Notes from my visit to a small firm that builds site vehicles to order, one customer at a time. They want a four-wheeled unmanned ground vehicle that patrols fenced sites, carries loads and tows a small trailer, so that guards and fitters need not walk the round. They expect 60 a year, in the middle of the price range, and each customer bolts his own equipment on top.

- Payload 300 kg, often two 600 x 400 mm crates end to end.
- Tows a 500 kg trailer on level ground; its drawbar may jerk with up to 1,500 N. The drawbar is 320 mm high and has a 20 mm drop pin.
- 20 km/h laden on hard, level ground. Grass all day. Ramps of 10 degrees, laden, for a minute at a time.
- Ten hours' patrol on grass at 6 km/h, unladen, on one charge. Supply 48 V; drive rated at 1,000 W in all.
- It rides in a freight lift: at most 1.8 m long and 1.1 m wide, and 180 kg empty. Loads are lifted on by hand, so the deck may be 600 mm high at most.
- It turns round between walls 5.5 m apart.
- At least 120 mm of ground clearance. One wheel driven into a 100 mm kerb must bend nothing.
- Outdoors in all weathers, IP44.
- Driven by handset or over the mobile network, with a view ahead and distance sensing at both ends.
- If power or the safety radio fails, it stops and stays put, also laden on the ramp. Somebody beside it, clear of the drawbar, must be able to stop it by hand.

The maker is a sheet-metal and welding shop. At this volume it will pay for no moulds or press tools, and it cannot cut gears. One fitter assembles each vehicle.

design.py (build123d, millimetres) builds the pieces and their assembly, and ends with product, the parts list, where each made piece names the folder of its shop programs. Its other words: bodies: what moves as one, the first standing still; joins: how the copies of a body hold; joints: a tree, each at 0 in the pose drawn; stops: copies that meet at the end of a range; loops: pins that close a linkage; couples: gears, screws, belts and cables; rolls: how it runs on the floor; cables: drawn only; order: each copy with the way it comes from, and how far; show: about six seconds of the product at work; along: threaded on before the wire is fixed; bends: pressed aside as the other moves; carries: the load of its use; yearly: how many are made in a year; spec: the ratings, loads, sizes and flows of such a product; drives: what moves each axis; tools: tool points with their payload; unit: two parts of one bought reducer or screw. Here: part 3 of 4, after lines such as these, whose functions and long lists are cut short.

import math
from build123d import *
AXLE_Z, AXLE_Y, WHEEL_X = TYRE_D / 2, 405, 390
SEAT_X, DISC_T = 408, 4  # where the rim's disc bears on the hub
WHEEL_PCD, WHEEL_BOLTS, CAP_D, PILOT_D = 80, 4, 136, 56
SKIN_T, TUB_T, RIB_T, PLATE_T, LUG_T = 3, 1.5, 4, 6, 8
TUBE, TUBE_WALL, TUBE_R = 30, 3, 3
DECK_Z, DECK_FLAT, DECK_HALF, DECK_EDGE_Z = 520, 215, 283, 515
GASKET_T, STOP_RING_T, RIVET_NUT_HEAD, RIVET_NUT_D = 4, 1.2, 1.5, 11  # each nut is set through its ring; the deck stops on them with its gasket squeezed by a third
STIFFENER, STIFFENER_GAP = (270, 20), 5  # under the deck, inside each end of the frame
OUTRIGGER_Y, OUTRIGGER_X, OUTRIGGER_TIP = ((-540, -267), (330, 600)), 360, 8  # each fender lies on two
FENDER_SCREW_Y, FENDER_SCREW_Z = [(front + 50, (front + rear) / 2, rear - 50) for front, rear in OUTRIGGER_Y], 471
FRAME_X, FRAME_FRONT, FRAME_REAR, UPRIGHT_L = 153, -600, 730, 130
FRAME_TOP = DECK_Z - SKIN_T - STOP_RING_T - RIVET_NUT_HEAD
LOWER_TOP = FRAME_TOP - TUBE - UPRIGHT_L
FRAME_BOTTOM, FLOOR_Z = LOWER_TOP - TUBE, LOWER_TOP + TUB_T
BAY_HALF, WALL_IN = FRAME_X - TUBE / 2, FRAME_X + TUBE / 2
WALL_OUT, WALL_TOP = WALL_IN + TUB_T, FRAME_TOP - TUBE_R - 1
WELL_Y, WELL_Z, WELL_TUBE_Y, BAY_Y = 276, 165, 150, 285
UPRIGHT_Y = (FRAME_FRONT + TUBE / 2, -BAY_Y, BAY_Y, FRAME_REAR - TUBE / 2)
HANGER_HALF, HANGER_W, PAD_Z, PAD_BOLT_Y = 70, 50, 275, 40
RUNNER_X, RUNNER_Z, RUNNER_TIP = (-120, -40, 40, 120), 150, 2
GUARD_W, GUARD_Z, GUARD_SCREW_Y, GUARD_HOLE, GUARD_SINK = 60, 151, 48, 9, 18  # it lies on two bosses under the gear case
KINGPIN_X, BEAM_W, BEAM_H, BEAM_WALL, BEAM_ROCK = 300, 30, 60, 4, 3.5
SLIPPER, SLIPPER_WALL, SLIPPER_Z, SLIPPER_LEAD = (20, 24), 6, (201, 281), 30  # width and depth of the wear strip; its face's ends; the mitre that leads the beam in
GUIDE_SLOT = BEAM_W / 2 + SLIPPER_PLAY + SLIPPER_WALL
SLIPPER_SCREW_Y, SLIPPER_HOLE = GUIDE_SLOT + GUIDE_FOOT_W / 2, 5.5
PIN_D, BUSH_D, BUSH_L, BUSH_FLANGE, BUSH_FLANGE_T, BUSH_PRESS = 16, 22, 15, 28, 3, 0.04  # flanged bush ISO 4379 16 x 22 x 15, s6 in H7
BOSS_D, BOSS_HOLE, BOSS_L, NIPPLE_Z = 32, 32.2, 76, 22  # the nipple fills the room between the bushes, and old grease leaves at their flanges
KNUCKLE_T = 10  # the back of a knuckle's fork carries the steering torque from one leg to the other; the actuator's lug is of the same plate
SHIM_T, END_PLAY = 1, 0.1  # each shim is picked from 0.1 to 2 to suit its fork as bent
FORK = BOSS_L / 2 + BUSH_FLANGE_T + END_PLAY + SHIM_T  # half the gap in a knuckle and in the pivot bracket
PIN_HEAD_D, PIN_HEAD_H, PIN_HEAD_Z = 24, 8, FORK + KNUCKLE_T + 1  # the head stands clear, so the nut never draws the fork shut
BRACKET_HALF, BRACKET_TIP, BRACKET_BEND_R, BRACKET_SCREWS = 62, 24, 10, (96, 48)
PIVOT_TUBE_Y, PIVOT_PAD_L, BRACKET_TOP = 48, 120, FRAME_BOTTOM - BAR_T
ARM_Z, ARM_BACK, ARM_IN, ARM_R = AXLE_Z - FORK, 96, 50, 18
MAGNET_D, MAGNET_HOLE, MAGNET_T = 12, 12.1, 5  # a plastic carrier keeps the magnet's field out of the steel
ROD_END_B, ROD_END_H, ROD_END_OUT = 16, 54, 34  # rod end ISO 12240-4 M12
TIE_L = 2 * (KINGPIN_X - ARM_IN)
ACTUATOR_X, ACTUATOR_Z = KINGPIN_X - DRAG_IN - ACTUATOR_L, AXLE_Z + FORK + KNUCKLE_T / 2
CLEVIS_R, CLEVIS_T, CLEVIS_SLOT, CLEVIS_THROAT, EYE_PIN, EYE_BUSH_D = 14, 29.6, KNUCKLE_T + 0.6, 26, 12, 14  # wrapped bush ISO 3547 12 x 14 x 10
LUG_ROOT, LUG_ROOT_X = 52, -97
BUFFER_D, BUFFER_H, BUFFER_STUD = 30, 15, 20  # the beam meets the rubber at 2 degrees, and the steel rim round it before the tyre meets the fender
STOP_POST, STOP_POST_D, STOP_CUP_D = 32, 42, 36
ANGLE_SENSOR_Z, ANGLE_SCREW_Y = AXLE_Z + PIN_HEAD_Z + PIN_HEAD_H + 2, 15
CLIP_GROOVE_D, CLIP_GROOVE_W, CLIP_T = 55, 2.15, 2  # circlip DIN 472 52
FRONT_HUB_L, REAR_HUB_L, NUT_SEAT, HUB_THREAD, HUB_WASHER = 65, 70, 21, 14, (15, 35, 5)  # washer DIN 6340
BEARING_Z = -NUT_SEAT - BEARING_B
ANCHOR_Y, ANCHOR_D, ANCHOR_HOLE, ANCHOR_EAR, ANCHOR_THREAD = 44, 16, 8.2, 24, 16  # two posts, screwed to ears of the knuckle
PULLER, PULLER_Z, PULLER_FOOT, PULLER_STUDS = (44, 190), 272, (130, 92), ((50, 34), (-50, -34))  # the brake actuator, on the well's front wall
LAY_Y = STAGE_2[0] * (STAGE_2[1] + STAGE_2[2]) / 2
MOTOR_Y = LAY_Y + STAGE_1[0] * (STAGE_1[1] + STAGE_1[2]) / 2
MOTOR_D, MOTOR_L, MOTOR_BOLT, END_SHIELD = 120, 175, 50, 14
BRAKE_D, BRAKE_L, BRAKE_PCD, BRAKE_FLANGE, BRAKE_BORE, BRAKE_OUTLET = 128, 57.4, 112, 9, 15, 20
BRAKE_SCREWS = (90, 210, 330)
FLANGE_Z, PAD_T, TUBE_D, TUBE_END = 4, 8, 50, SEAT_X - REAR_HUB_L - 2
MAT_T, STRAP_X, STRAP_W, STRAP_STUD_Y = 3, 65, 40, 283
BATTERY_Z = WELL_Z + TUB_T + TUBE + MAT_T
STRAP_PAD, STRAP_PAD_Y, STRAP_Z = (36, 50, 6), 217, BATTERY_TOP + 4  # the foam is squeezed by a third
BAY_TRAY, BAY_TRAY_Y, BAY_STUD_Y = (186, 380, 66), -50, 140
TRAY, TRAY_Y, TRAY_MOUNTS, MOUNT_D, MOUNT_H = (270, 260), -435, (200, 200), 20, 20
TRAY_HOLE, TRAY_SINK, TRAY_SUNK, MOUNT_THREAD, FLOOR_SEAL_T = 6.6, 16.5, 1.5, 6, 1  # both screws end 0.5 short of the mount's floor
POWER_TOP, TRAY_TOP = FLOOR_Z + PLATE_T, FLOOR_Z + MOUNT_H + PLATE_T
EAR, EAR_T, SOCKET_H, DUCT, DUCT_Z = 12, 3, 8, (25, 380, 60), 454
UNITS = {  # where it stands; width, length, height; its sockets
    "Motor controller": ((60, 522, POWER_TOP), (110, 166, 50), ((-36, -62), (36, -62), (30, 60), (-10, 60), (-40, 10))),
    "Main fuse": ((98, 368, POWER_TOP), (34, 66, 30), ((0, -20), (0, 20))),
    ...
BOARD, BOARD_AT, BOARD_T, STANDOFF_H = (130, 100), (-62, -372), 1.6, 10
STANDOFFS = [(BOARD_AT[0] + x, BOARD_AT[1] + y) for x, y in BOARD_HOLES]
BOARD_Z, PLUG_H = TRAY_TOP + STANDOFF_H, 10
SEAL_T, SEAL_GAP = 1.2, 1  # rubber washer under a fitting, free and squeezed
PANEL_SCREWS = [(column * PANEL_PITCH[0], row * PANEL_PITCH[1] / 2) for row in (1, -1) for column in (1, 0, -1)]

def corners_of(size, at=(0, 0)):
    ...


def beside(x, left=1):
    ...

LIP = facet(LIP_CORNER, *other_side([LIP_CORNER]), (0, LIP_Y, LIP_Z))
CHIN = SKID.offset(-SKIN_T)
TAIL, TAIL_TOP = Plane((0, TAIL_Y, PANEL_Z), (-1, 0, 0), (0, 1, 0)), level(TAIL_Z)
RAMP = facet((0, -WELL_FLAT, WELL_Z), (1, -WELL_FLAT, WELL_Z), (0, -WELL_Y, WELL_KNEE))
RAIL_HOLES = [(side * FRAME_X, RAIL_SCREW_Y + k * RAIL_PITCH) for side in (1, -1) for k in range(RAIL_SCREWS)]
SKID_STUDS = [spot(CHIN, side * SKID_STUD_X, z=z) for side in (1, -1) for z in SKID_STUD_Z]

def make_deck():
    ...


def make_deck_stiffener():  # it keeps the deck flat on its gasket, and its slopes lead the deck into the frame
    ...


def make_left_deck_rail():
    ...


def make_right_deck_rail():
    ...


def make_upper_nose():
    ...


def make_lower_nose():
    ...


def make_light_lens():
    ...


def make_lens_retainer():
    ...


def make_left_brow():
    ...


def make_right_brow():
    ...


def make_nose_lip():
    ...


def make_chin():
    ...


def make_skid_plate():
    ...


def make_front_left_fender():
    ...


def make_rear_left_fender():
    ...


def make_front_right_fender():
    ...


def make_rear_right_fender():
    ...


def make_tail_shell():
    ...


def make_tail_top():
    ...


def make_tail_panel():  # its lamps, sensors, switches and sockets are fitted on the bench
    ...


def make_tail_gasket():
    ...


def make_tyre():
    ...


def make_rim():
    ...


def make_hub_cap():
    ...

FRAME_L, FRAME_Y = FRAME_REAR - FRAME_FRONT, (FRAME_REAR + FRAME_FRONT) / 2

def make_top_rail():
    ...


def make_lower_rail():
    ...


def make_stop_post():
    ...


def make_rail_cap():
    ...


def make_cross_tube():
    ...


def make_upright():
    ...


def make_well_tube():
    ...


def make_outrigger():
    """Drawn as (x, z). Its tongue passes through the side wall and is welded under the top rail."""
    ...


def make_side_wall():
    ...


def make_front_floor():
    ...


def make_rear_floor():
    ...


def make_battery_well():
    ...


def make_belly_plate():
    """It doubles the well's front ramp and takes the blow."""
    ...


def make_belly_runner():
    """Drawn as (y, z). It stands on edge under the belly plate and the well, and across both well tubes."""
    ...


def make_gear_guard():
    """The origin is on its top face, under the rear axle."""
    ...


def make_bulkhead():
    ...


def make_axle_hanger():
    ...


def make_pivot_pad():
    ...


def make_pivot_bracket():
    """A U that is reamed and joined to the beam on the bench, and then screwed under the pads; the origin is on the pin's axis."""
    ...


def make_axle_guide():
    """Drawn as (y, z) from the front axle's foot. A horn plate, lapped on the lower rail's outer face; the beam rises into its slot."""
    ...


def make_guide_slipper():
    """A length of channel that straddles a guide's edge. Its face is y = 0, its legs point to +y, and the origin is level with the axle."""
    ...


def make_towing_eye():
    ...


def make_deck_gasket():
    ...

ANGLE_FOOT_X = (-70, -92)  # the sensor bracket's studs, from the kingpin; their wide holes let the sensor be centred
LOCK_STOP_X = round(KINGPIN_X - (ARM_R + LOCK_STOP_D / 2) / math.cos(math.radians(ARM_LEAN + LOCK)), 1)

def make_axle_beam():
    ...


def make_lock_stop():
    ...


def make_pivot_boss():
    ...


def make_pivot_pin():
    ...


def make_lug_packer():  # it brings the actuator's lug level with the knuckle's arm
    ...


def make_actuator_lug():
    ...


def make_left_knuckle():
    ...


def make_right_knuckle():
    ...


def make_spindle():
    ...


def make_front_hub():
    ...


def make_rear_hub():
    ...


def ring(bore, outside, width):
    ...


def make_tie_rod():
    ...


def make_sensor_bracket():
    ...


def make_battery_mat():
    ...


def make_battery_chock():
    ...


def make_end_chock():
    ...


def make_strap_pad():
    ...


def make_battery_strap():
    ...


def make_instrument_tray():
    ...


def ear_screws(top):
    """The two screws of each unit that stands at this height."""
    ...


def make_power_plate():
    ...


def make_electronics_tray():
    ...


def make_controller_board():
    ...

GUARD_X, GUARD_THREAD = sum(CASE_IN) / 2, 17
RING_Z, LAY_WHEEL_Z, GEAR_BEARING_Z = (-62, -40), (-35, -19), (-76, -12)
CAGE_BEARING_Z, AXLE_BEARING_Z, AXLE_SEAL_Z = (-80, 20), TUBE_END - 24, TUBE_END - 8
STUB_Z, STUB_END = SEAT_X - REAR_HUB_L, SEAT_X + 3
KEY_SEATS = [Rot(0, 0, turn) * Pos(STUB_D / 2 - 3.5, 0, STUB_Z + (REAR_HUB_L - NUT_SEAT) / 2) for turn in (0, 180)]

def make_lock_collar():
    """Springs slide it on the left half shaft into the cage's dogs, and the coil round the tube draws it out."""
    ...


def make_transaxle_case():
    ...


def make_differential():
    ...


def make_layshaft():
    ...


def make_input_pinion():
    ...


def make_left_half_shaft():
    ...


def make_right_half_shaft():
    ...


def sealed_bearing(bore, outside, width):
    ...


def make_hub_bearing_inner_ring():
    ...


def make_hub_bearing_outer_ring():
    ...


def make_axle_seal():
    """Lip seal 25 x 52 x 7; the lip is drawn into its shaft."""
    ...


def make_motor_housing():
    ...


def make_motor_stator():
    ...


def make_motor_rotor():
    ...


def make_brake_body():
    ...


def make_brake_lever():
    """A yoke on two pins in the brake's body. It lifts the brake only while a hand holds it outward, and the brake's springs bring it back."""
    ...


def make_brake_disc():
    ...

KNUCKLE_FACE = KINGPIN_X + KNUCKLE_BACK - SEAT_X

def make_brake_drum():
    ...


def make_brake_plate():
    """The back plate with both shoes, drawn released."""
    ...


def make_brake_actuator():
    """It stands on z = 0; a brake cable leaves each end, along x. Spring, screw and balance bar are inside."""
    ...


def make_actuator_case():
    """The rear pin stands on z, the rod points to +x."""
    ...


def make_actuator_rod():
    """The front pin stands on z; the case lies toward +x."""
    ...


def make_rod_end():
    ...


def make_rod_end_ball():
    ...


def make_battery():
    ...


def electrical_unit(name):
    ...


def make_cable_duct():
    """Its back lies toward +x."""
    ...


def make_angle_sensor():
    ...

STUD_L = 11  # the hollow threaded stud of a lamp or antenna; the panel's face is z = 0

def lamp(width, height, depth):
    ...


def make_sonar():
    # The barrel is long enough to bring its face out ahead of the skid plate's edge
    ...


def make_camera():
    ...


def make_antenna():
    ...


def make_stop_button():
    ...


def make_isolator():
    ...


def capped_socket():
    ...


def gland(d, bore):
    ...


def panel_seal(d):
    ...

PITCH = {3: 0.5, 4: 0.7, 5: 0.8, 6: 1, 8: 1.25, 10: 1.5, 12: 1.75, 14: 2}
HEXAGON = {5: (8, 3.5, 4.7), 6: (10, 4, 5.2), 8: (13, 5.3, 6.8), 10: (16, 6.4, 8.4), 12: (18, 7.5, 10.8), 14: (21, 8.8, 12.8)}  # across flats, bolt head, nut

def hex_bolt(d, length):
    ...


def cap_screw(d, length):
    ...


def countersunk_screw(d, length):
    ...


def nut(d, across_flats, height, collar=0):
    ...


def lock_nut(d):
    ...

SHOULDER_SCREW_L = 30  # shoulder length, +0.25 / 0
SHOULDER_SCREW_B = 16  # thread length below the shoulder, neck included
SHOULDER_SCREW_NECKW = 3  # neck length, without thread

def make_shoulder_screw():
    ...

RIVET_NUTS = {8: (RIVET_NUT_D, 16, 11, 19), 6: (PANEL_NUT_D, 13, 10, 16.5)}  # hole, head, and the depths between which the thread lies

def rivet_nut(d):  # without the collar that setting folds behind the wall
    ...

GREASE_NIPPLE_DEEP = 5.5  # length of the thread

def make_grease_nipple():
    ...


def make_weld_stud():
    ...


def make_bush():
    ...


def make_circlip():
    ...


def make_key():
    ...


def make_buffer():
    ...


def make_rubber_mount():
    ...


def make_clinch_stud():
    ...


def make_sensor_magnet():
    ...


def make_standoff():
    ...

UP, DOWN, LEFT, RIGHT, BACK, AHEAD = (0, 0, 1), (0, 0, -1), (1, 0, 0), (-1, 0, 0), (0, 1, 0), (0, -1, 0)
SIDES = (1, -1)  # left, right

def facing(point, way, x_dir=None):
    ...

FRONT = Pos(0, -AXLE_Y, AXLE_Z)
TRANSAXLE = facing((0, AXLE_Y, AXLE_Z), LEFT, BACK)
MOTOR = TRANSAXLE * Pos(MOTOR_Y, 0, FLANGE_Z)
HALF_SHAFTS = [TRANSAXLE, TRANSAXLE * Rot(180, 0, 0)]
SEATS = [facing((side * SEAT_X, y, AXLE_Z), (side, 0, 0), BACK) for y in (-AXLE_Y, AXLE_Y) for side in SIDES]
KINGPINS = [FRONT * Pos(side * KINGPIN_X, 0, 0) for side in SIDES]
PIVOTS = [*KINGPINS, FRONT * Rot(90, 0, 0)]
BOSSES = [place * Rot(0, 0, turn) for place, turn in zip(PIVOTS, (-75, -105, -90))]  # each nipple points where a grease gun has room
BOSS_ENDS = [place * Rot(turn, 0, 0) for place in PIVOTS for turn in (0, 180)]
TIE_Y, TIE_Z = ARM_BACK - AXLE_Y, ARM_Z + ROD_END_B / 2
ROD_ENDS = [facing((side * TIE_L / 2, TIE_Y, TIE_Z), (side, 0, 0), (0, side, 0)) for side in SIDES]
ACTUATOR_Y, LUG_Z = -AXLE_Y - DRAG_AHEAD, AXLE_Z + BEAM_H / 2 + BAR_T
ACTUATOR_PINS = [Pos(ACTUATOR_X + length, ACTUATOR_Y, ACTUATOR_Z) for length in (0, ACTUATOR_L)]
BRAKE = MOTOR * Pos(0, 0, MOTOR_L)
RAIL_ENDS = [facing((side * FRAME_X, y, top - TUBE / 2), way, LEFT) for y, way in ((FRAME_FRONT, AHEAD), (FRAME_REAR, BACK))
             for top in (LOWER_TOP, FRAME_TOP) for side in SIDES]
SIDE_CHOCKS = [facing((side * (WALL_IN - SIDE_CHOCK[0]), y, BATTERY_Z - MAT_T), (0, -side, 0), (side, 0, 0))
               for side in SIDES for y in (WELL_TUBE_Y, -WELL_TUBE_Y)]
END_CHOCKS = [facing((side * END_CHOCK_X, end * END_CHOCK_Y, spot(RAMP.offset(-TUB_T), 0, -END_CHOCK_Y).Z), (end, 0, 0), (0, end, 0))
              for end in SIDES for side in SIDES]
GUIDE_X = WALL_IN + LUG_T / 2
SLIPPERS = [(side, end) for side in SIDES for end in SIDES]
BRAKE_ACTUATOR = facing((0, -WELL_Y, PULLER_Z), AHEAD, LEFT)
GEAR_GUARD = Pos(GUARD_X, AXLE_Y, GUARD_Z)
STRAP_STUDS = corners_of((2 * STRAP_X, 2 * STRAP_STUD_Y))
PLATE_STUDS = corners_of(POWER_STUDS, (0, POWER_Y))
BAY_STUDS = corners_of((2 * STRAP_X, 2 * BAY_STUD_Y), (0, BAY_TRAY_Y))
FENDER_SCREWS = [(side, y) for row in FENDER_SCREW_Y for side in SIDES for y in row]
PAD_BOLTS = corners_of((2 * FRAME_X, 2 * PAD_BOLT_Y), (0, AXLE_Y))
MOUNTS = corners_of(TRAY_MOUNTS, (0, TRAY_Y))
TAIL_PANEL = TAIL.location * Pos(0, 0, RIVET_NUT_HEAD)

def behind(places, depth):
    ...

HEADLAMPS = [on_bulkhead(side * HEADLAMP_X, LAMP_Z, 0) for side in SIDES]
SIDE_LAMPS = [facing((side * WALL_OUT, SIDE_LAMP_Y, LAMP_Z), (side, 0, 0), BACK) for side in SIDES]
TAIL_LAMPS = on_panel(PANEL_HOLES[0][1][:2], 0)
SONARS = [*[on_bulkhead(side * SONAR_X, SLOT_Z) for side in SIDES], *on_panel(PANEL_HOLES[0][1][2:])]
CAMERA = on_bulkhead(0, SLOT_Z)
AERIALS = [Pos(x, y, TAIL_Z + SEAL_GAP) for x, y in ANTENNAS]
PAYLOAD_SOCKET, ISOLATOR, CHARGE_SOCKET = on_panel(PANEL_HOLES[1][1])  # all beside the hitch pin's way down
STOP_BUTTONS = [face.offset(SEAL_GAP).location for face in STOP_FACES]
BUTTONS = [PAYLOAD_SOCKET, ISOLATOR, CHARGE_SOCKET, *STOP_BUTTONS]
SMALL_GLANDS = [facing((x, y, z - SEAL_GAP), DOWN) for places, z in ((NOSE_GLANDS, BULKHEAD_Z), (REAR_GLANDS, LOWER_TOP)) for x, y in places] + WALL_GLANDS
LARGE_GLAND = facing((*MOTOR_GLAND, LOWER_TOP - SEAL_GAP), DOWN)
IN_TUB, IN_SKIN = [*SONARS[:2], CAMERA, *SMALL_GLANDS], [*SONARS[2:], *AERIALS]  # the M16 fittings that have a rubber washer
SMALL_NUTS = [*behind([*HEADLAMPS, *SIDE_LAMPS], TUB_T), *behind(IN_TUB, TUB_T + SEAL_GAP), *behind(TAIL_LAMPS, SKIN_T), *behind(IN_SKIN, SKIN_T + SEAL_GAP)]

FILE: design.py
if __name__ == "__main__":
    top_rail, lower_rail, cross_tube, upright, well_tube = make_top_rail(), make_lower_rail(), make_cross_tube(), make_upright(), make_well_tube()
    side_wall, hanger, stop_button = make_side_wall(), make_axle_hanger(), make_stop_button()
    boss, pivot_pin, spindle, lock_stop, pivot_pad = make_pivot_boss(), make_pivot_pin(), make_spindle(), make_lock_stop(), make_pivot_pad()
    front_hub, rear_hub, circlip, nipple, end_chock = make_front_hub(), make_rear_hub(), make_circlip(), make_grease_nipple(), make_end_chock()
    tyre, rim, hub_cap, strap, mat, side_chock = make_tyre(), make_rim(), make_hub_cap(), make_battery_strap(), make_battery_mat(), make_battery_chock()
    bush, rod_end, ball, shoulder_screw, buffer, key = make_bush(), make_rod_end(), make_rod_end_ball(), make_shoulder_screw(), make_buffer(), make_key()
    inner_ring, outer_ring = make_hub_bearing_inner_ring(), make_hub_bearing_outer_ring()
    shim, eye_bush = ring(16.1, 22, SHIM_T), ring(EYE_PIN + 0.04, EYE_BUSH_D + BUSH_PRESS, KNUCKLE_T)
    bearing_6003, bearing_6007, bearing_6205, lip_seal = sealed_bearing(17, 35, 10), sealed_bearing(35, 62, 14), sealed_bearing(25, 52, 15), make_axle_seal()
    deck_nut, tail_nut, weld_stud, clinch_stud, mount, standoff = rivet_nut(8), rivet_nut(6), make_weld_stud(), make_clinch_stud(), make_rubber_mount(), make_standoff()
    headlamp, side_lamp, tail_lamp, sonar, antenna, small_gland = lamp(130, 28, 16), lamp(44, 26, 10), lamp(100, 26, 14), make_sonar(), make_antenna(), gland(16, 8)
    bolt = {size: hex_bolt(*size) for size in ((6, 16), (10, 30), (12, 45))}
    screw = {size: cap_screw(*size) for size in ((3, 6), (4, 8), (5, 30), (6, 8), (6, 20), (6, 70), (8, 20), (10, 20), (10, 25))}
    rail_screw, tray_screw, guard_screw = countersunk_screw(8, 30), countersunk_screw(6, 10), countersunk_screw(8, 20)
    nyloc = {d: lock_nut(d) for d in HEXAGON}
    jam_nut, small_nut, large_nut, washer = nut(12, 18, 6), nut(16, 19, 2.8), nut(22, 27, 3), ring(*HUB_WASHER)
    small_seal, large_seal, floor_seal, stop_ring = panel_seal(16), panel_seal(22), ring(6.7, 10, FLOOR_SEAL_T), ring(12, 18, STOP_RING_T)
    outrigger, stop_post, stiffener, strap_pad = make_outrigger(), make_stop_post(), make_deck_stiffener(), make_strap_pad()
    guide, slipper, runner, drum, brake_plate = make_axle_guide(), make_guide_slipper(), make_belly_runner(), make_brake_drum(), make_brake_plate()
    rail_cap, cable_duct, sideways = make_rail_cap(), make_cable_duct(), Rot(0, 0, 90)

    assembly = Compound(children=[
        *[Pos(side * FRAME_X, FRAME_Y, LOWER_TOP - TUBE / 2) * sideways * lower_rail for side in SIDES],  # Lower rail
        *[Pos(side * FRAME_X, FRAME_Y, FRAME_TOP - TUBE / 2) * sideways * top_rail for side in SIDES],  # Top rail
        *[place * rail_cap for place in RAIL_ENDS],  # Rail cap
        *[Pos(0, y, LOWER_TOP - TUBE / 2) * cross_tube for y in (*UPRIGHT_Y, -AXLE_Y - PIVOT_TUBE_Y, -AXLE_Y + PIVOT_TUBE_Y)],  # Cross tube
        *[Pos(0, y, FRAME_TOP - TUBE / 2) * cross_tube for y in (UPRIGHT_Y[0], UPRIGHT_Y[-1])],  # Cross tube
        *[Pos(side * FRAME_X, y, LOWER_TOP + UPRIGHT_L / 2) * Rot(0, 90, 0) * upright for side in SIDES for y in UPRIGHT_Y],  # Upright
        *[Pos(0, side * WELL_TUBE_Y, WELL_Z + TUB_T + TUBE / 2) * well_tube for side in SIDES],  # Well tube
        *[Pos(side * FRAME_X, AXLE_Y, PAD_Z) * hanger for side in SIDES],  # Axle hanger
        *[Pos(side * FRAME_X, -AXLE_Y, FRAME_BOTTOM) * stop_post for side in SIDES],  # Stop post
        *[Pos(side * BRACKET_SCREWS[0] / 2, -AXLE_Y, FRAME_BOTTOM) * pivot_pad for side in SIDES],  # Pivot pad
        Pos(0, 0, FRAME_BOTTOM) * make_towing_eye(),  # Towing eye-1
        Pos(0, 0, LOWER_TOP) * make_front_floor(),  # Front floor-1
        Pos(0, 0, LOWER_TOP) * make_rear_floor(),  # Rear floor-1
        Pos(0, 0, WELL_Z) * make_battery_well(),  # Battery well-1
        Pos(0, 0, 0) * make_bulkhead(),  # Bulkhead-1
        *[beside(x).location * side_wall for x in (WALL_OUT, -WALL_IN)],  # Side wall
        RAMP.offset(SKIN_T).location * make_belly_plate(),  # Belly plate-1
        *[beside(x).location * runner for x in RUNNER_X],  # Belly runner
        *[facing((side * GUIDE_X, -AXLE_Y, 0), LEFT, BACK) * guide for side in SIDES],  # Axle guide
        *[facing((side * GUIDE_X, end * (GUIDE_SLOT - SLIPPER_WALL) - AXLE_Y, AXLE_Z), UP, (end, 0, 0)) * slipper for side, end in SLIPPERS],  # Guide slipper
        *[facing((side * (GUIDE_X + SLIPPER[0] / 2), end * SLIPPER_SCREW_Y - AXLE_Y, AXLE_Z), (side, 0, 0)) * screw[5, 30] for side, end in SLIPPERS],  # Slipper screw
        *[facing((0, y, 0), (0, -side, 0), (side, 0, 0)) * outrigger for side in SIDES for row in OUTRIGGER_Y for y in row],  # Outrigger
        CHIN.location * make_chin(),  # Chin-1
        Pos(0, 0, 0) * make_upper_nose(),  # Upper nose-1
        Pos(0, 0, 0) * make_lower_nose(),  # Lower nose-1
        Pos(0, 0, 0) * make_lens_retainer(),  # Lens retainer-1
        LIP.location * make_nose_lip(),  # Nose lip-1
        Pos(0, 0, 0) * make_left_brow(),  # Left brow-1
        Pos(0, 0, 0) * make_right_brow(),  # Right brow-1
        Pos(0, 0, 0) * make_tail_shell(),  # Tail shell-1
        TAIL_TOP.location * make_tail_top(),  # Tail top-1
        TAIL.location * make_tail_gasket(),  # Tail gasket-1
        TAIL_PANEL * make_tail_panel(),  # Tail panel-1
        *[TAIL.location * Pos(x, y) * tail_nut for x, y in PANEL_SCREWS],  # Tail rivet nut
        *[TAIL_PANEL * Pos(x, y, SKIN_T) * screw[6, 20] for x, y in PANEL_SCREWS],  # Panel screw
        Pos(0, 0, 0) * make_light_lens(),  # Light lens-1
        Pos(0, 0, 0) * make_skid_plate(),  # Skid plate-1
        Pos(0, 0, 0) * make_front_left_fender(),  # Front left fender-1
        Pos(0, 0, 0) * make_front_right_fender(),  # Front right fender-1
        Pos(0, 0, 0) * make_rear_left_fender(),  # Rear left fender-1
        Pos(0, 0, 0) * make_rear_right_fender(),  # Rear right fender-1
        Pos(0, 0, FRAME_TOP) * make_deck_gasket(),  # Deck gasket-1
        Pos(0, 0, 0) * make_deck(),  # Deck-1
        *[facing((0, FRAME_Y + end * (FRAME_L / 2 - TUBE - STIFFENER_GAP), DECK_Z - SKIN_T), AHEAD, LEFT) * stiffener for end in SIDES],  # Deck stiffener
        Pos(0, 0, 0) * make_left_deck_rail(),  # Left deck rail-1
        Pos(0, 0, 0) * make_right_deck_rail(),  # Right deck rail-1
        *[Pos(x, y, FRAME_TOP + STOP_RING_T) * deck_nut for x, y in RAIL_HOLES],  # Rivet nut
        *[Pos(x, y, FRAME_TOP) * stop_ring for x, y in RAIL_HOLES],  # Stop ring
        *[Pos(x, y, DECK_Z + PLATE_T) * rail_screw for x, y in RAIL_HOLES],  # Rail screw
        *[facing(point, -CHIN.z_dir) * weld_stud for point in SKID_STUDS],  # Weld stud
        *[Pos(x, y, FLOOR_Z) * weld_stud for x, y in (*STRAP_STUDS, *PLATE_STUDS)],  # Weld stud
        *[KINGPINS[0] * Pos(x, 0, BEAM_H / 2) * weld_stud for x in ANGLE_FOOT_X],  # Weld stud
        *[BRAKE_ACTUATOR * Pos(x, y) * weld_stud for x, y in PULLER_STUDS],  # Weld stud
        *[facing(point - CHIN.z_dir * SKIN_T, -CHIN.z_dir) * nyloc[8] for point in SKID_STUDS],  # Nut M8
        *[Pos(x, y, FLOOR_Z + SKIN_T) * nyloc[8] for x, y in STRAP_STUDS],  # Nut M8
        *[Pos(x, y, POWER_TOP) * nyloc[8] for x, y in PLATE_STUDS],  # Nut M8
        *[KINGPINS[0] * Pos(x, 0, BEAM_H / 2 + SKIN_T) * nyloc[8] for x in ANGLE_FOOT_X],  # Nut M8
        *[BRAKE_ACTUATOR * Pos(x, y, SKIN_T) * nyloc[8] for x, y in PULLER_STUDS],  # Nut M8
        *[facing((side * (WALL_OUT + SKIN_T), y, FENDER_SCREW_Z), (side, 0, 0)) * bolt[6, 16] for side, y in FENDER_SCREWS],  # Fender bolt
        *[facing((side * WALL_IN, y, FENDER_SCREW_Z), (-side, 0, 0)) * nyloc[6] for side, y in FENDER_SCREWS],  # Nut M6
        *[facing((side * FRAME_X, -AXLE_Y, FRAME_BOTTOM - STOP_POST), DOWN) * buffer for side in SIDES],  # Bump stop

        FRONT * make_axle_beam(),  # Axle beam-1
        *[place * boss for place in BOSSES],  # Pivot boss
        *[place * facing((BOSS_D / 2, 0, NIPPLE_Z), LEFT) * nipple for place in BOSSES],  # Grease nipple
        *[FRONT * Pos(side * LOCK_STOP_X, 0, BEAM_WALL - BEAM_H / 2) * lock_stop for side in SIDES],  # Lock stop
        FRONT * Pos(LUG_ROOT_X, 0, BEAM_H / 2) * make_lug_packer(),  # Lug packer-1
        Pos(ACTUATOR_X, ACTUATOR_Y, LUG_Z) * make_actuator_lug(),  # Actuator lug-1
        *[place * Pos(0, 0, BOSS_L / 2) * bush for place in BOSS_ENDS],  # Flanged bush
        *[place * Pos(0, 0, FORK - SHIM_T) * shim for place in BOSS_ENDS],  # Shim ring
        *[place * Pos(0, 0, PIN_HEAD_Z) * pivot_pin for place in PIVOTS],  # Pivot pin
        *[place * Rot(180, 0, 0) * Pos(0, 0, FORK + t) * nyloc[12] for place, t in zip(PIVOTS, (KNUCKLE_T, KNUCKLE_T, LUG_T))],  # Nut M12
        FRONT * make_pivot_bracket(),  # Pivot bracket-1
        *[facing((x, y, BRACKET_TOP - LUG_T), DOWN) * screw[10, 25] for x, y in corners_of(BRACKET_SCREWS, (0, -AXLE_Y))],  # Bracket screw
        KINGPINS[0] * make_left_knuckle(),  # Left knuckle-1
        KINGPINS[1] * make_right_knuckle(),  # Right knuckle-1
        *[seat * Pos(0, 0, KNUCKLE_FACE) * spindle for seat in SEATS[:2]],  # Spindle
        facing((0, TIE_Y, TIE_Z), LEFT, BACK) * make_tie_rod(),  # Tie rod-1
        *[place * rod_end for place in ROD_ENDS],  # Rod end
        *[place * ball for place in ROD_ENDS],  # Rod end ball
        *[place * Pos(0, 0, -ROD_END_OUT) * jam_nut for place in ROD_ENDS],  # Jam nut
        *[Pos(side * TIE_L / 2, TIE_Y, ARM_Z + ROD_END_B) * bolt[12, 45] for side in SIDES],  # Tie bolt
        *[facing((side * TIE_L / 2, TIE_Y, ARM_Z - KNUCKLE_T), DOWN) * nyloc[12] for side in SIDES],  # Nut M12
        ACTUATOR_PINS[0] * make_actuator_case(),  # Actuator case-1
        ACTUATOR_PINS[1] * Rot(0, 0, 180) * make_actuator_rod(),  # Actuator rod-1
        *[Pos(pin.position.X, ACTUATOR_Y, z) * eye_bush for pin, z in zip(ACTUATOR_PINS, (LUG_Z, AXLE_Z + FORK))],  # Eye bush
        *[pin * Pos(0, 0, -SHOULDER_SCREW_L / 2) * shoulder_screw for pin in ACTUATOR_PINS],  # Shoulder screw
        *[place * nyloc[10] for place in behind(ACTUATOR_PINS, SHOULDER_SCREW_L / 2)],  # Nut M10
        KINGPINS[0] * Pos(0, 0, PIN_HEAD_Z + PIN_HEAD_H - MAGNET_T) * make_sensor_magnet(),  # Sensor magnet-1
        KINGPINS[0] * make_sensor_bracket(),  # Sensor bracket-1
        Pos(KINGPIN_X, -AXLE_Y, ANGLE_SENSOR_Z + SKIN_T) * make_angle_sensor(),  # Angle sensor-1
        *[Pos(KINGPIN_X, side * ANGLE_SCREW_Y - AXLE_Y, ANGLE_SENSOR_Z + SKIN_T + EAR_T) * screw[3, 6] for side in SIDES],  # Sensor screw
        *[seat * front_hub for seat in SEATS[:2]],  # Front hub
        *[seat * Pos(0, 0, BEARING_Z) * inner_ring for seat in SEATS[:2]],  # Hub bearing inner ring
        *[seat * Pos(0, 0, BEARING_Z) * outer_ring for seat in SEATS[:2]],  # Hub bearing outer ring
        *[seat * Pos(0, 0, BEARING_Z - CLIP_T) * circlip for seat in SEATS[:2]],  # Circlip
        *[seat * brake_plate for seat in SEATS[:2]],  # Brake plate
        *[seat * facing((end * ANCHOR_Y, 0, KNUCKLE_FACE - KNUCKLE_T), DOWN) * screw[8, 20] for seat in SEATS[:2] for end in SIDES],  # Anchor screw
        *[seat * drum for seat in SEATS[:2]],  # Brake drum
        BRAKE_ACTUATOR * make_brake_actuator(),  # Brake actuator-1

        TRANSAXLE * make_transaxle_case(),  # Transaxle case-1
        TRANSAXLE * make_differential(),  # Differential-1
        TRANSAXLE * make_lock_collar(),  # Lock collar-1
        GEAR_GUARD * make_gear_guard(),  # Gear guard-1
        *[GEAR_GUARD * facing((0, end * GUARD_SCREW_Y, -PLATE_T), DOWN) * guard_screw for end in SIDES],  # Guard screw
        TRANSAXLE * Pos(LAY_Y, 0, 0) * make_layshaft(),  # Layshaft-1
        TRANSAXLE * Pos(MOTOR_Y, 0, 0) * make_input_pinion(),  # Input pinion-1
        HALF_SHAFTS[0] * make_left_half_shaft(),  # Left half shaft-1
        HALF_SHAFTS[1] * make_right_half_shaft(),  # Right half shaft-1
        *[TRANSAXLE * Pos(x, 0, z) * bearing_6003 for x in (LAY_Y, MOTOR_Y) for z in GEAR_BEARING_Z],  # Gear bearing
        *[TRANSAXLE * Pos(0, 0, z) * bearing_6007 for z in CAGE_BEARING_Z],  # Differential bearing
        *[place * Pos(0, 0, AXLE_BEARING_Z) * bearing_6205 for place in HALF_SHAFTS],  # Axle bearing
        *[place * Pos(0, 0, AXLE_SEAL_Z) * lip_seal for place in HALF_SHAFTS],  # Axle seal
        MOTOR * make_motor_housing(),  # Motor housing-1
        MOTOR * make_motor_stator(),  # Motor stator-1
        MOTOR * make_motor_rotor(),  # Motor rotor-1
        *[MOTOR * Pos(0, 0, z) * bearing_6003 for z in (4, MOTOR_L - 14)],  # Motor bearing
        *[MOTOR * Pos(x, y, 10) * screw[6, 20] for x, y in corners_of((2 * MOTOR_BOLT, 2 * MOTOR_BOLT))],  # Motor screw
        BRAKE * make_brake_body(),  # Brake body-1
        BRAKE * make_brake_disc(),  # Brake disc-1
        BRAKE * make_brake_lever(),  # Brake lever-1
        *[BRAKE * Rot(0, 0, turn) * Pos(BRAKE_PCD / 2, 0, BRAKE_L) * screw[6, 70] for turn in BRAKE_SCREWS],  # Brake screw
        *[facing((x, y, PAD_Z - PAD_T), DOWN, BACK) * bolt[10, 30] for x, y in PAD_BOLTS],  # Axle bolt
        *[Pos(x, y, PAD_Z + PLATE_T) * nyloc[10] for x, y in PAD_BOLTS],  # Nut M10
        *[place * seat * key for place in HALF_SHAFTS for seat in KEY_SEATS],  # Hub key
        *[seat * rear_hub for seat in SEATS[2:]],  # Rear hub

        *[seat * Pos(0, 0, -NUT_SEAT) * washer for seat in SEATS],  # Hub washer
        *[seat * Pos(0, 0, HUB_WASHER[2] - NUT_SEAT) * nyloc[14] for seat in SEATS],  # Hub nut
        *[seat * Pos(0, 0, WHEEL_X - SEAT_X) * rim for seat in SEATS],  # Rim
        *[seat * Pos(0, 0, WHEEL_X - SEAT_X) * tyre for seat in SEATS],  # Tyre
        *[seat * Pos(0, 0, DISC_T) * hub_cap for seat in SEATS],  # Hub cap
        *[seat * Rot(0, 0, k * 360 / WHEEL_BOLTS) * Pos(WHEEL_PCD / 2, 0, DISC_T + TUB_T) * screw[10, 20] for seat in SEATS for k in range(WHEEL_BOLTS)],  # Wheel bolt

        *[Pos(0, side * WELL_TUBE_Y, BATTERY_Z - MAT_T) * mat for side in SIDES],  # Battery mat
        *[place * side_chock for place in SIDE_CHOCKS],  # Battery chock
        *[place * end_chock for place in END_CHOCKS],  # End chock
        Pos(0, 0, BATTERY_Z) * make_battery(),  # Battery-1
        *[Pos(side * STRAP_X, 0, STRAP_Z) * strap for side in SIDES],  # Battery strap
        *[Pos(x, y, STRAP_Z) * strap_pad for x, y in corners_of((2 * STRAP_X, 2 * STRAP_PAD_Y))],  # Strap pad
        *[Pos(x, y, STRAP_Z) * clinch_stud for x, y in BAY_STUDS],  # Clinch stud
        Pos(0, BAY_TRAY_Y, STRAP_Z + SKIN_T) * make_instrument_tray(),  # Instrument tray-1
        *[Pos(x, y, STRAP_Z + SKIN_T + TUB_T) * nyloc[5] for x, y in BAY_STUDS],  # Nut M5
        *[facing((side * (GUIDE_X - SLIPPER[0] / 2), end * SLIPPER_SCREW_Y - AXLE_Y, AXLE_Z), (-side, 0, 0)) * nyloc[5] for side, end in SLIPPERS],  # Nut M5
        Pos(0, 0, POWER_TOP) * make_power_plate(),  # Power plate-1
        *[facing((x, y, LOWER_TOP), DOWN) * floor_seal for x, y in MOUNTS],  # Floor seal
        *[facing((x, y, LOWER_TOP - FLOOR_SEAL_T), DOWN) * screw[6, 8] for x, y in MOUNTS],  # Floor screw
        *[Pos(x, y, FLOOR_Z) * mount for x, y in MOUNTS],  # Rubber mount
        Pos(0, 0, TRAY_TOP) * make_electronics_tray(),  # Electronics tray-1
        *[Pos(x, y, TRAY_TOP - TRAY_SUNK) * tray_screw for x, y in MOUNTS],  # Tray screw
        Pos(UNITS["Motor controller"][0]) * electrical_unit("Motor controller"),  # Motor controller-1
        Pos(UNITS["Main fuse"][0]) * electrical_unit("Main fuse"),  # Main fuse-1
        Pos(UNITS["Charge fuse"][0]) * electrical_unit("Charge fuse"),  # Charge fuse-1
        Pos(UNITS["Contactor"][0]) * electrical_unit("Contactor"),  # Contactor-1
        Pos(UNITS["Fuse block"][0]) * electrical_unit("Fuse block"),  # Fuse block-1
        Pos(UNITS["Steering relay"][0]) * electrical_unit("Steering relay"),  # Steering relay-1
        Pos(UNITS["24 V converter"][0]) * electrical_unit("24 V converter"),  # 24 V converter-1
        Pos(UNITS["Radio stop"][0]) * electrical_unit("Radio stop"),  # Radio stop-1
        Pos(UNITS["12 V converter"][0]) * electrical_unit("12 V converter"),  # 12 V converter-1
        Pos(UNITS["Computer"][0]) * electrical_unit("Computer"),  # Computer-1
        Pos(UNITS["Router"][0]) * electrical_unit("Router"),  # Router-1
        Pos(UNITS["Modem"][0]) * electrical_unit("Modem"),  # Modem-1
        Pos(UNITS["Radio receiver"][0]) * electrical_unit("Radio receiver"),  # Radio receiver-1
        Pos(UNITS["Steering driver"][0]) * electrical_unit("Steering driver"),  # Steering driver-1
        *[Pos(x, y, top + EAR_T) * screw[4, 8] for top in (POWER_TOP, TRAY_TOP) for x, y in ear_screws(top)],  # Unit screw
        *[Pos(x, y, TRAY_TOP) * standoff for x, y in STANDOFFS],  # Standoff
        Pos(*BOARD_AT, BOARD_Z) * make_controller_board(),  # Controller board-1
        *[Pos(x, y, BOARD_Z + BOARD_T) * screw[3, 6] for x, y in STANDOFFS],  # Board screw
        *[Rot(0, 0, turn) * Pos(WALL_IN - DUCT[0] / 2, 0, DUCT_Z) * cable_duct for turn in (0, 180)],  # Cable duct
        *[place * headlamp for place in HEADLAMPS],  # Headlamp
        *[place * side_lamp for place in SIDE_LAMPS],  # Front indicator
        *[place * tail_lamp for place in TAIL_LAMPS],  # Tail lamp
        *[place * sonar for place in SONARS],  # Ultrasonic sensor
        CAMERA * make_camera(),  # Camera-1
        AERIALS[0] * antenna,  # Satellite antenna-1
        AERIALS[1] * antenna,  # Cellular antenna-1
        ISOLATOR * make_isolator(),  # Isolator-1
        CHARGE_SOCKET * capped_socket(),  # Charge socket-1
        PAYLOAD_SOCKET * capped_socket(),  # Payload socket-1
        *[place * stop_button for place in STOP_BUTTONS],  # Stop button
        *[place * small_gland for place in SMALL_GLANDS],  # Small gland
        LARGE_GLAND * gland(20, 13),  # Large gland-1
        *[place * small_nut for place in SMALL_NUTS],  # Panel nut M16
        behind([LARGE_GLAND], TUB_T + SEAL_GAP)[0] * nut(20, 24, 3),  # Panel nut M20-1

        *[place * large_nut for place in behind(BUTTONS, SKIN_T + SEAL_GAP)],  # Panel nut M22
        *[place * Pos(0, 0, -SEAL_GAP) * small_seal for place in (*IN_TUB, *IN_SKIN)],  # Panel seal 16
        LARGE_GLAND * Pos(0, 0, -SEAL_GAP) * panel_seal(20),  # Panel seal 20-1
        *[place * Pos(0, 0, -SEAL_GAP) * large_seal for place in BUTTONS],  # Panel seal 22
    ])


# ---- The product ----

def copies(name, *numbers):
    """copies("Nut", 3) is Nut-3; copies("Nut", 1, 4) is Nut-1 to Nut-4; copies("Nut") is Nut-1."""
    first, last = (numbers or (1,))[0], (numbers or (1,))[-1]
    return [f"{name}-{k}" for k in range(first, last + 1)]


def one_of(*names):
    return [f"{name}-1" for name in names]


def made(material, finish, *names):
    return {name: {"folder": name.lower().replace(" ", "_"), "material": material, "finish": finish} for name in names}


def bought(name, material, finish, grams, *threads, **more):
    return {"bought": name, "material": material, "finish": finish, "grams": grams, **({"threads": list(threads)} if threads else {}), **more}


def thread(male, d, pitch, start, end, x=0, y=0):
    return {"male": male, "d": d, "pitch": pitch, "from": [x, y, start], "to": [x, y, end]}


def joined(how, first, *others):
    return [[first, other, how] for other in others]


def put(names, way, travel=40):
    return {"put": names, "from": list(way), "travel": travel}


def thread_in(names, *moves):
    return {"put": names, "path": [list(move) for move in moves]}


def hinge(name, on, at, axis, **more):
    return {"name": name, "type": "hinge", "on": on, "moves": name, "at": list(at), "axis": list(axis), **more}


YELLOW, BLACK, ZINC = "#dfa032 paint", "#1c1d1e paint", "zinc steel"
STEEL, TOUGH_STEEL, SHEET_ALU = "mild steel S235", "structural steel S355", "aluminium 5052-H32"
AXLE_UNIT = ("light-vehicle transaxle: two-stage gearbox 26 to 1 with bevel differential, half shafts and seals, 450 N m; "
             "differential lock, shut by springs and opened by a coil 24 V 0.5 A")
MOTOR_UNIT = ("brushless interior-magnet motor 48 V 1000 W, 6.4 N m, 18 N m peak, constant power from 1500 to 6000 rpm, "
              "three Hall sensors, winding thermistor, IP65")
# The motor's brake gives 416 N m at the locked rear axle, which is more than its tyres pass; the drums give 1080 N at the front tyres.
# On 10 degrees the laden rover needs 860 N, which the drums alone give, and a friction of 0.18; with the trailer 1710 N, and 0.38
BRAKE_UNIT = ("spring-applied brake 16 N m, 24 V 30 W, bore 15, 128 x 57.4, flange, IP54, with a hand-release lever that springs back, "
              "two release screws for towing, and a switch that reports either")
PULLER_UNIT = ("spring-applied brake actuator 24 V: pulls two balanced cables with 350 N each over 12 mm within 0.2 s of losing power; "
               "a motor 1 A winds it off and a clutch 0.3 A holds it; caging screw with switch, IP66")
ACTUATOR_UNIT = "electric linear actuator 48 V 5 A, 2500 N, 35 mm/s, stroke 100, closed 320, holds 10 kN, forked ends, with end switches, IP66"
BEARING_UNIT = "sealed double-row angular-contact wheel bearing 25 x 52 x 37, greased for life, static rating 28 kN"
WHEEL_UNIT = "wheel: tubeless tyre 19x7.00-8 on a steel rim 8 x 5.5, four holes on 80, 180 kg"
ROD_END_UNIT = "rod end M12, male, right-hand, bore 12, 19 kN"
STUD_THREAD = thread(True, 16, 1.5, 0, -STUD_L)
BUTTON_THREAD = thread(True, 22, 1.5, 0, -16)

PIECES = {
    **made(STEEL, BLACK, "Lower rail", "Top rail", "Rail cap", "Cross tube", "Upright", "Well tube", "Outrigger", "Pivot pad",
           "Pivot bracket", "Lug packer", "Towing eye"),
    **made(STEEL, BLACK, "Front floor", "Rear floor", "Battery well", "Bulkhead", "Side wall", "Lens retainer", "Skid plate"),
    **made(TOUGH_STEEL, BLACK, "Axle hanger", "Axle beam", "Actuator lug", "Left knuckle", "Right knuckle"),
    **made(TOUGH_STEEL, BLACK, "Axle guide", "Belly plate", "Belly runner", "Gear guard"),
    **made("acetal (POM)", "black plastic", "Guide slipper"),
    **made(STEEL, YELLOW, "Chin", "Upper nose", "Lower nose", "Nose lip", "Left brow", "Right brow", "Tail shell",
           "Tail top", "Hub cap"),
    **made(SHEET_ALU, BLACK, "Front left fender", "Front right fender", "Rear left fender", "Rear right fender", "Left deck rail", "Right deck rail"),
    **made(SHEET_ALU, YELLOW, "Tail panel", "Deck", "Deck stiffener"),
    **made(SHEET_ALU, "aluminium", "Battery strap", "Instrument tray", "Power plate", "Electronics tray"),
    **made(TOUGH_STEEL, BLACK, "Pivot boss", "Lock stop", "Stop post"),
    **made("steel C45", ZINC, "Front hub", "Rear hub"),
    **made("alloy steel 42CrMo4", BLACK, "Spindle"),
    **made("alloy steel 42CrMo4", ZINC, "Pivot pin"),
    **made("free-cutting steel 11SMnPb30", ZINC, "Tie rod"),
    **made(STEEL, ZINC, "Sensor bracket"),
    **made("acrylic", "#dfe3e4 plastic", "Light lens"),
    **made("foam", "black rubber", "Deck gasket", "Tail gasket", "Strap pad"),  # closed-cell, self-adhesive
    **made("rubber EPDM", "black rubber", "Battery mat", "Battery chock", "End chock"),
    **made("FR4", "green", "Controller board"),
    "Transaxle case": bought(AXLE_UNIT, "aluminium case, steel tubes", "black paint", 5050,
                             *[{**thread(False, 8, 1.25, 0, 0), "from": [x, GUARD_Z - AXLE_Z, GUARD_X], "to": [x, GUARD_Z + GUARD_THREAD - AXLE_Z, GUARD_X]}
                               for x in (GUARD_SCREW_Y, -GUARD_SCREW_Y)],
                             *[thread(False, 6, 1, FLANGE_Z, FLANGE_Z - 13, x, y) for x, y in corners_of((2 * MOTOR_BOLT, 2 * MOTOR_BOLT), (MOTOR_Y, 0))]),
    "Differential": bought(AXLE_UNIT, "case-hardened steel", "bright steel", 2700),
    "Lock collar": bought(AXLE_UNIT, "case-hardened steel", "bright steel", 90),
    "Layshaft": bought(AXLE_UNIT, "case-hardened steel", "bright steel", 1150),
    "Input pinion": bought(AXLE_UNIT, "case-hardened steel", "bright steel", 150),
    **{f"{side} half shaft": bought(AXLE_UNIT, "alloy steel", "bright steel", 1550, thread(True, 14, 2, STUB_END, SEAT_X - NUT_SEAT))
       for side in ("Left", "Right")},
    "Gear bearing": bought(AXLE_UNIT, "bearing steel", "bright steel", 39),  # 6003
    "Differential bearing": bought(AXLE_UNIT, "bearing steel", "bright steel", 150),  # 6007
    "Axle bearing": bought(AXLE_UNIT, "bearing steel", "bright steel", 128),  # 6205-2RS
    "Axle seal": bought(AXLE_UNIT, "rubber NBR", "black rubber", 15),  # 25 x 52 x 7
    "Motor housing": bought(MOTOR_UNIT, "aluminium", "black paint", 1380,
                            *[thread(False, 6, 1, MOTOR_L, MOTOR_L - END_SHIELD, *tuple(Vector(BRAKE_PCD / 2, 0).rotate(Axis.Z, turn))[:2])
                              for turn in BRAKE_SCREWS]),
    "Motor stator": bought(MOTOR_UNIT, "electrical steel and copper", "copper", 3600),
    "Motor rotor": bought(MOTOR_UNIT, "steel and magnets", "bright steel", 1950),
    "Motor bearing": bought(MOTOR_UNIT, "bearing steel", "bright steel", 39),  # 6003-2Z
    "Brake body": bought(BRAKE_UNIT, "steel", ZINC, 3200),
    "Brake disc": bought(BRAKE_UNIT, "steel hub with linings", "dark grey paint", 255),
    "Brake lever": bought(BRAKE_UNIT, "steel", ZINC, 170),
    "Brake plate": bought("cable-operated brake plate with two shoes for a drum 110 x 25, 130 N m at 350 N", "aluminium with linings", "black paint", 430,
                          *[thread(False, 8, 1.25, KNUCKLE_FACE, KNUCKLE_FACE + ANCHOR_THREAD, end * ANCHOR_Y) for end in SIDES]),
    "Brake drum": bought("brake drum 110 x 25, four holes on 80, pilot 56", "cast iron", "black paint", 630),
    "Brake actuator": bought(PULLER_UNIT, "aluminium and steel", "black paint", 1250),
    "Actuator case": bought(ACTUATOR_UNIT, "aluminium and zinc", "aluminium", 3700),
    "Actuator rod": bought(ACTUATOR_UNIT, "stainless steel", "chrome", 800),
    "Tyre": bought(WHEEL_UNIT, "rubber", "black rubber", 3500),
    "Rim": bought(WHEEL_UNIT, "steel", "black paint", 1600),
    "Rod end": bought(ROD_END_UNIT, ZINC, ZINC, 59, thread(True, 12, 1.75, -ROD_END_H, -21)),
    "Rod end ball": bought(ROD_END_UNIT, "bearing steel", "chrome", 26),
    "Hub bearing inner ring": bought(BEARING_UNIT, "bearing steel", "bright steel", 120),
    "Hub bearing outer ring": bought(BEARING_UNIT, "bearing steel", "bright steel", 190),
    "Eye bush": bought("wrapped composite bush ISO 3547 12 x 14 x 10, lined with PTFE, runs dry", "tinned steel and PTFE", "bright steel", 3),
    "Grease nipple": bought("grease nipple M6, DIN 71412 A, straight", ZINC, ZINC, 3.1, thread(True, 6, 1, -GREASE_NIPPLE_DEEP, 0)),
    "Flanged bush": bought("flanged solid bronze bush ISO 4379 16 x 22 x 15, flange 28 x 3, greased", "phosphor bronze", "bronze", 30),
    "Bump stop": bought("rubber buffer 30 x 15 with a stud M8, 70 Shore A", "rubber", "black rubber", 30, thread(True, 8, 1.25, 0, -BUFFER_STUD)),
    "Rubber mount": bought("rubber buffer mount 20 x 20 M6, two tapped holes", "rubber", "black rubber", 17, thread(False, 6, 1, 0, MOUNT_THREAD),
                           thread(False, 6, 1, MOUNT_H, MOUNT_H - MOUNT_THREAD)),
    "Battery": bought("LiFePO4 battery 48 V 100 Ah, 16 cells, with protection board, thermistors and charge gauge on RS-485, M8 terminals",
                      "cells in a plastic case", "#2a4a80 plastic", 36000),
    "Motor controller": bought("brushless motor controller 48 V, 50 A, 90 A peak, 150 V link, with regeneration, field weakening and motor thermistor input",
                               "aluminium", "aluminium", 1000),
    "Main fuse": bought("bolted fuse 100 A 58 V in a covered holder", "PA6", "#b02020 plastic", 90),
    "Charge fuse": bought("bolted fuse 30 A 58 V in a covered holder", "PA6", "black plastic", 35),
    "Contactor": bought("DC contactor 48 V 100 A, coil 24 V 0.3 A, with precharge resistor and auxiliary contact", "PA6 and copper", "black plastic", 380),
    "Fuse block": bought("fuse block 58 V for four blade fuses, 10 A, 5 A, 5 A and 3 A, with a minus bar", "PA6", "black plastic", 90),
    "Steering relay": bought("plug-in power relay 60 V DC 20 A, coil 24 V 0.08 A, in its holder", "PA6 and copper", "black plastic", 45),
    "24 V converter": bought("DC-DC converter 48 V to 24 V 8 A", "aluminium", "aluminium", 290),
    "Radio stop": bought("radio emergency stop receiver 433 MHz, 24 V 0.1 A, PL d: two force-guided contacts 4 A open at its own pendant's button "
                         "or 0.5 s after the link is lost", "ABS", "#e0b820 plastic", 120),
    "12 V converter": bought("DC-DC converter 48 V to 12 V 6 A", "aluminium", "aluminium", 250),
    "Computer": bought("onboard computer 12 V 20 W in a finned case, with satellite receiver and RS-485 port", "aluminium", "dark grey paint", 600),
    "Router": bought("Ethernet and Wi-Fi router 12 V 4 W, with a power-over-Ethernet outlet", "aluminium", "light grey paint", 150),
    "Modem": bought("4G modem 12 V 3 W, powered over Ethernet", "aluminium", "light grey paint", 120),
    "Radio receiver": bought("handset receiver 868 MHz, 5 V 0.1 A, serial output", "ABS", "black plastic", 20),
    "Steering driver": bought("H-bridge DC motor driver 60 V 15 A, with its current limit set to 6 A, and a current output", "aluminium", "#b02020 paint", 130),
    "Angle sensor": bought("absolute magnetic angle sensor 5 V, analogue output, IP67", "PBT", "black plastic", 15),
    "Sensor magnet": bought("diametral position magnet in a plastic carrier 12 x 5", "PBT round a magnet", "black plastic", 1.3),
    "Headlamp": bought("LED headlamp module 24 V 10 W, IP67", "aluminium and PC", "white plastic", 90, STUD_THREAD),
    "Front indicator": bought("LED indicator 24 V 2 W, IP67", "PC", "orange plastic", 18, STUD_THREAD),
    "Tail lamp": bought("LED tail, brake and indicator lamp 24 V 4 W, IP67", "PC", "#b01818 plastic", 45, STUD_THREAD),
    "Ultrasonic sensor": bought("ultrasonic range sensor 5 V, M16 barrel, IP67", "PBT", "black plastic", 20, thread(True, 16, 1.5, 0, -26)),
    "Camera": bought("USB barrel camera 5 V 1 W, M16, IP67", "aluminium", "black paint", 35, thread(True, 16, 1.5, 0, -34)),
    "Satellite antenna": bought("GNSS and 433 MHz puck antenna, stud mount, IP67", "ASA", "black plastic", 45, STUD_THREAD),
    "Cellular antenna": bought("4G, Wi-Fi and 868 MHz puck antenna, stud mount, IP67", "ASA", "black plastic", 45, STUD_THREAD),
    "Isolator": bought("battery isolator switch 58 V 100 A, 22 mm hole", "PA6", "black plastic", 110, BUTTON_THREAD),
    "Charge socket": bought("charging socket 58 V 25 A with cap, 22 mm hole", "zinc", "black paint", 45, BUTTON_THREAD),
    "Payload socket": bought("payload socket 48 V 5 A and Ethernet, with cap, 22 mm hole", "zinc", "black paint", 45, BUTTON_THREAD),
    "Stop button": bought("emergency stop button 22 mm, 40 mm head, twist release, 2 NC, 24 V 3 A, sealed at the back, IP67", "PA6", "#d01818 plastic", 56, BUTTON_THREAD),
    "Cable duct": bought("slotted wiring duct 25 x 60 with cover, self-adhesive, 380 long", "PVC", "grey plastic", 115),
    "Small gland": bought("nylon cable gland M16 x 1.5 for 4 to 8 mm, IP68", "PA6", "black plastic", 8, thread(True, 16, 1.5, 0, -9)),
    "Large gland": bought("nylon cable gland M20 x 1.5 for 8 to 13 mm, IP68", "PA6", "black plastic", 13, thread(True, 20, 1.5, 0, -9)),
    **{f"Panel nut M{d}": bought(f"panel nut M{d} x 1.5", "brass", "nickel", grams, thread(False, d, 1.5, 0, height))
       for d, height, grams in ((16, 2.8, 3), (20, 3, 5), (22, 3, 6))},
    **{f"Panel seal {d}": bought(f"rubber washer {d} x {d + 4} x {SEAL_T}", "rubber EPDM", "black rubber", 0.2) for d in (16, 20, 22)},
    **{name: bought(f"blind rivet nut M{d}, flat head, sheet 3-5.5, steel", ZINC, ZINC, grams, thread(False, d, PITCH[d], -RIVET_NUTS[d][2], -RIVET_NUTS[d][3]))
       for name, d, grams in (("Rivet nut", 8, 7.3), ("Tail rivet nut", 6, 4.7))},
    "Weld stud": bought("weld stud M8 x 16, ISO 13918 PT, steel 4.8, copper plated", STEEL, "copper plated steel", 5.3, thread(True, 8, 1.25, 2, 16)),
    "Shoulder screw": bought("shoulder screw 12 x 30, M10, ISO 7379, 12.9", "alloy steel 12.9", "blackened steel", 49,
                             thread(True, 10, 1.5, -SHOULDER_SCREW_NECKW, -SHOULDER_SCREW_B)),
    "Standoff": bought("hexagon standoff M3 x 10, male and female", "brass", "brass", 2, thread(True, 3, 0.5, 0, -6), thread(False, 3, 0.5, STANDOFF_H, 3)),
    "Circlip": bought("bore circlip DIN 472 52 x 2, groove 55 x 2.15", "spring steel", "blackened steel", 8.8, flexible=True),
    "Shim ring": bought("shim ring DIN 988 16 x 22 x 1", "spring steel", "bright steel", 1.4),
    "Stop ring": bought("supporting ring DIN 988 S 12 x 18 x 1.2", "spring steel", ZINC, 1.3),
    "Hub washer": bought("heavy washer DIN 6340 15 x 35 x 5, hardened", "steel C45", ZINC, 31),
    "Floor seal": bought("bonded seal M6, 6.7 x 10 x 1, nitrile", ZINC, ZINC, 0.3),
    "Hub key": bought("parallel key DIN 6885 A 6 x 6 x 45", "steel C45", "bright steel", 12),
    "Clinch stud": {"bought": "STUD M5x12"},
    # Each screw and stud that goes into a tapped hole has a locking patch (DIN 267-28), which the size names leave out
    "Rail screw": {"bought": "ISO10642 M8x30", "finish": BLACK},
    "Wheel bolt": {"bought": "ISO4762 M10x20", "finish": BLACK},
    **{name: {"bought": size} for name, size in (
        ("Fender bolt", "ISO4017 M6x16"), ("Axle bolt", "ISO4017 M10x30"), ("Tie bolt", "ISO4017 M12x45"), ("Jam nut", "ISO4035 M12"),
        ("Hub nut", "ISO7040 M14"), ("Bracket screw", "ISO4762 M10x25"), ("Panel screw", "ISO4762 M6x20"),
        ("Sensor screw", "ISO4762 M3x6"), ("Motor screw", "ISO4762 M6x20"), ("Brake screw", "ISO4762 M6x70"),
        ("Floor screw", "ISO4762 M6x8"), ("Slipper screw", "ISO4762 M5x30"), ("Anchor screw", "ISO4762 M8x20"), ("Guard screw", "ISO10642 M8x20"),
        ("Tray screw", "ISO10642 M6x10"), ("Unit screw", "ISO4762 M4x8"), ("Board screw", "ISO4762 M3x6"),
        *[(f"Nut M{d}", f"ISO7040 M{d}") for d in (5, 6, 8, 10, 12)])},
}


def wheel(k):
    return [f"{name}-{k}" for name in ("Rim", "Tyre", "Hub cap")] + copies("Wheel bolt", 4 * k - 3, 4 * k)


def knuckle(k, name):
    pieces = ("Spindle", "Pivot pin", "Nut M12", "Hub bearing inner ring", "Hub washer", "Hub nut", "Rod end ball", "Tie bolt", "Brake plate")
    return [f"{name} knuckle-1", *[f"{piece}-{k}" for piece in pieces], *copies("Shim ring", 2 * k - 1, 2 * k), *copies("Anchor screw", 2 * k - 1, 2 * k),
            f"Nut M12-{k + 3}"]


BODIES = {
    "hull": ["Lower rail-1"],
    "beam": [*one_of("Axle beam", "Lug packer", "Actuator lug", "Eye bush", "Sensor bracket", "Angle sensor"), *copies("Lock stop", 1, 2),
             *copies("Pivot boss", 1, 3), *copies("Grease nipple", 1, 3), *copies("Flanged bush", 1, 6), *copies("Weld stud", 13, 14),
             *copies("Nut M8", 13, 14), *copies("Sensor screw", 1, 2)],
    "actuator": one_of("Actuator case", "Shoulder screw", "Nut M10"),
    "steer": ["Actuator rod-1", "Shoulder screw-2", "Nut M10-2"],
    "left kingpin": [*knuckle(1, "Left"), "Sensor magnet-1", "Eye bush-2"],
    "right kingpin": knuckle(2, "Right"),
    "tie rod": ["Tie rod-1", *copies("Rod end", 1, 2), *copies("Jam nut", 1, 2)],
    **{f"front {name} wheel": [f"Front hub-{k}", f"Hub bearing outer ring-{k}", f"Circlip-{k}", f"Brake drum-{k}", *wheel(k)]
       for k, name in ((1, "left"), (2, "right"))},
    **{f"rear {name.lower()} wheel": [f"{name} half shaft-1", *copies("Hub key", 2 * k - 1, 2 * k), f"Rear hub-{k}", f"Hub washer-{k + 2}", f"Hub nut-{k + 2}",
                                      *wheel(k + 2), *["Lock collar-1"] * (k == 1)]
       for k, name in ((1, "Left"), (2, "Right"))},
    "differential": ["Differential-1"],
    "layshaft": ["Layshaft-1"],
    "rotor": one_of("Motor rotor", "Input pinion", "Brake disc"),
    "brake release": ["Brake lever-1"],
}

JOINS = [  # MIG welds, continuous round the tub, but for the studs, which are capacitor-discharge welded
    *[join for k in (1, 2) for join in (
        *joined("weld", f"Lower rail-{k}", *copies("Cross tube", 1, 6), *copies("Upright", 4 * k - 3, 4 * k), f"Rail cap-{k}", f"Rail cap-{k + 4}",
                f"Axle hanger-{k}", f"Stop post-{k}", f"Axle guide-{k}", "Front floor-1", "Rear floor-1"),
        *joined("weld", f"Top rail-{k}", *copies("Cross tube", 7, 8), *copies("Upright", 4 * k - 3, 4 * k), f"Rail cap-{k + 2}", f"Rail cap-{k + 6}",
                *copies("Outrigger", 4 * k - 3, 4 * k)),
        *joined("weld", f"Side wall-{k}", f"Lower rail-{k}", f"Top rail-{k}", *copies("Well tube", 1, 2),
                *one_of("Battery well", "Bulkhead", "Chin", "Upper nose", "Lower nose", "Tail shell", "Tail top"),
                *copies("Outrigger", 4 * k - 3, 4 * k)),
        *joined("weld", f"Side wall-{k}", *copies("Upright", 4 * k - 3, 4 * k), "Front floor-1", "Rear floor-1"))],
    *[join for k in (1, 2) for join in joined("weld", f"Pivot pad-{k}", *copies("Cross tube", 5, 6))],
    *joined("weld", "Towing eye-1", "Cross tube-4"),
    *joined("weld", "Battery well-1", *copies("Cross tube", 2, 3), *copies("Well tube", 1, 2), *copies("Belly runner", 1, 4), *copies("Weld stud", 15, 16)),
    *joined("weld", "Belly plate-1", "Battery well-1", *copies("Side wall", 1, 2), *copies("Belly runner", 1, 4)),
    *joined("weld", "Bulkhead-1", "Cross tube-1", "Cross tube-7", *copies("Rail cap", 1, 4)),  # one seam, on across each rail's 3 mm wall
    *joined("weld", "Front floor-1", *copies("Cross tube", 1, 2), *copies("Cross tube", 5, 6), *copies("Upright", 1, 2), *copies("Upright", 5, 6)),
    *joined("weld", "Rear floor-1", *copies("Cross tube", 3, 4), *copies("Upright", 3, 4), *copies("Upright", 7, 8)),
    *joined("weld", "Tail top-1", "Cross tube-8", *copies("Rail cap", 7, 8)),
    *joined("weld", "Upper nose-1", *one_of("Lower nose", "Lens retainer", "Left brow", "Right brow")),
    *joined("weld", "Lower nose-1", *one_of("Lens retainer", "Nose lip")),
    *joined("weld", "Tail shell-1", "Tail top-1", "Rear floor-1"),
    *joined("weld", "Skid plate-1", *copies("Weld stud", 1, 4)),
    *joined("weld", "Front floor-1", "Weld stud-6", "Weld stud-8"),
    *joined("weld", "Rear floor-1", "Weld stud-5", "Weld stud-7", *copies("Weld stud", 9, 12)),
    *joined("weld", "Deck-1", *copies("Deck stiffener", 1, 2)),
    *joined("weld", "Axle beam-1", *copies("Pivot boss", 1, 3), *copies("Lock stop", 1, 2), "Lug packer-1", *copies("Weld stud", 13, 14)),
    *joined("weld", "Lug packer-1", "Actuator lug-1"),
    *joined("weld", "Left knuckle-1", "Spindle-1"),
    *joined("weld", "Right knuckle-1", "Spindle-2"),
    *joined("glue", "Light lens-1", "Lens retainer-1"),
    *joined("glue", "Bulkhead-1", *copies("Headlamp", 1, 2)),  # each lamp's adhesive gasket keeps it from turning on its stud
    *joined("glue", "Tail panel-1", *copies("Tail lamp", 1, 2)),
    *joined("glue", "Tail shell-1", "Tail gasket-1"),
    *joined("crimp", "Tail shell-1", *copies("Tail rivet nut", 1, 6)),
    *joined("glue", "Battery well-1", *copies("End chock", 1, 4)),
    *[join for k in (1, 2) for join in joined("glue", f"Side wall-{k}", f"Front indicator-{k}", f"Cable duct-{k}")],
    *joined("glue", "Sensor magnet-1", "Pivot pin-1"),
    *joined("glue", "Deck gasket-1", *copies("Top rail", 1, 2), *copies("Cross tube", 7, 8)),
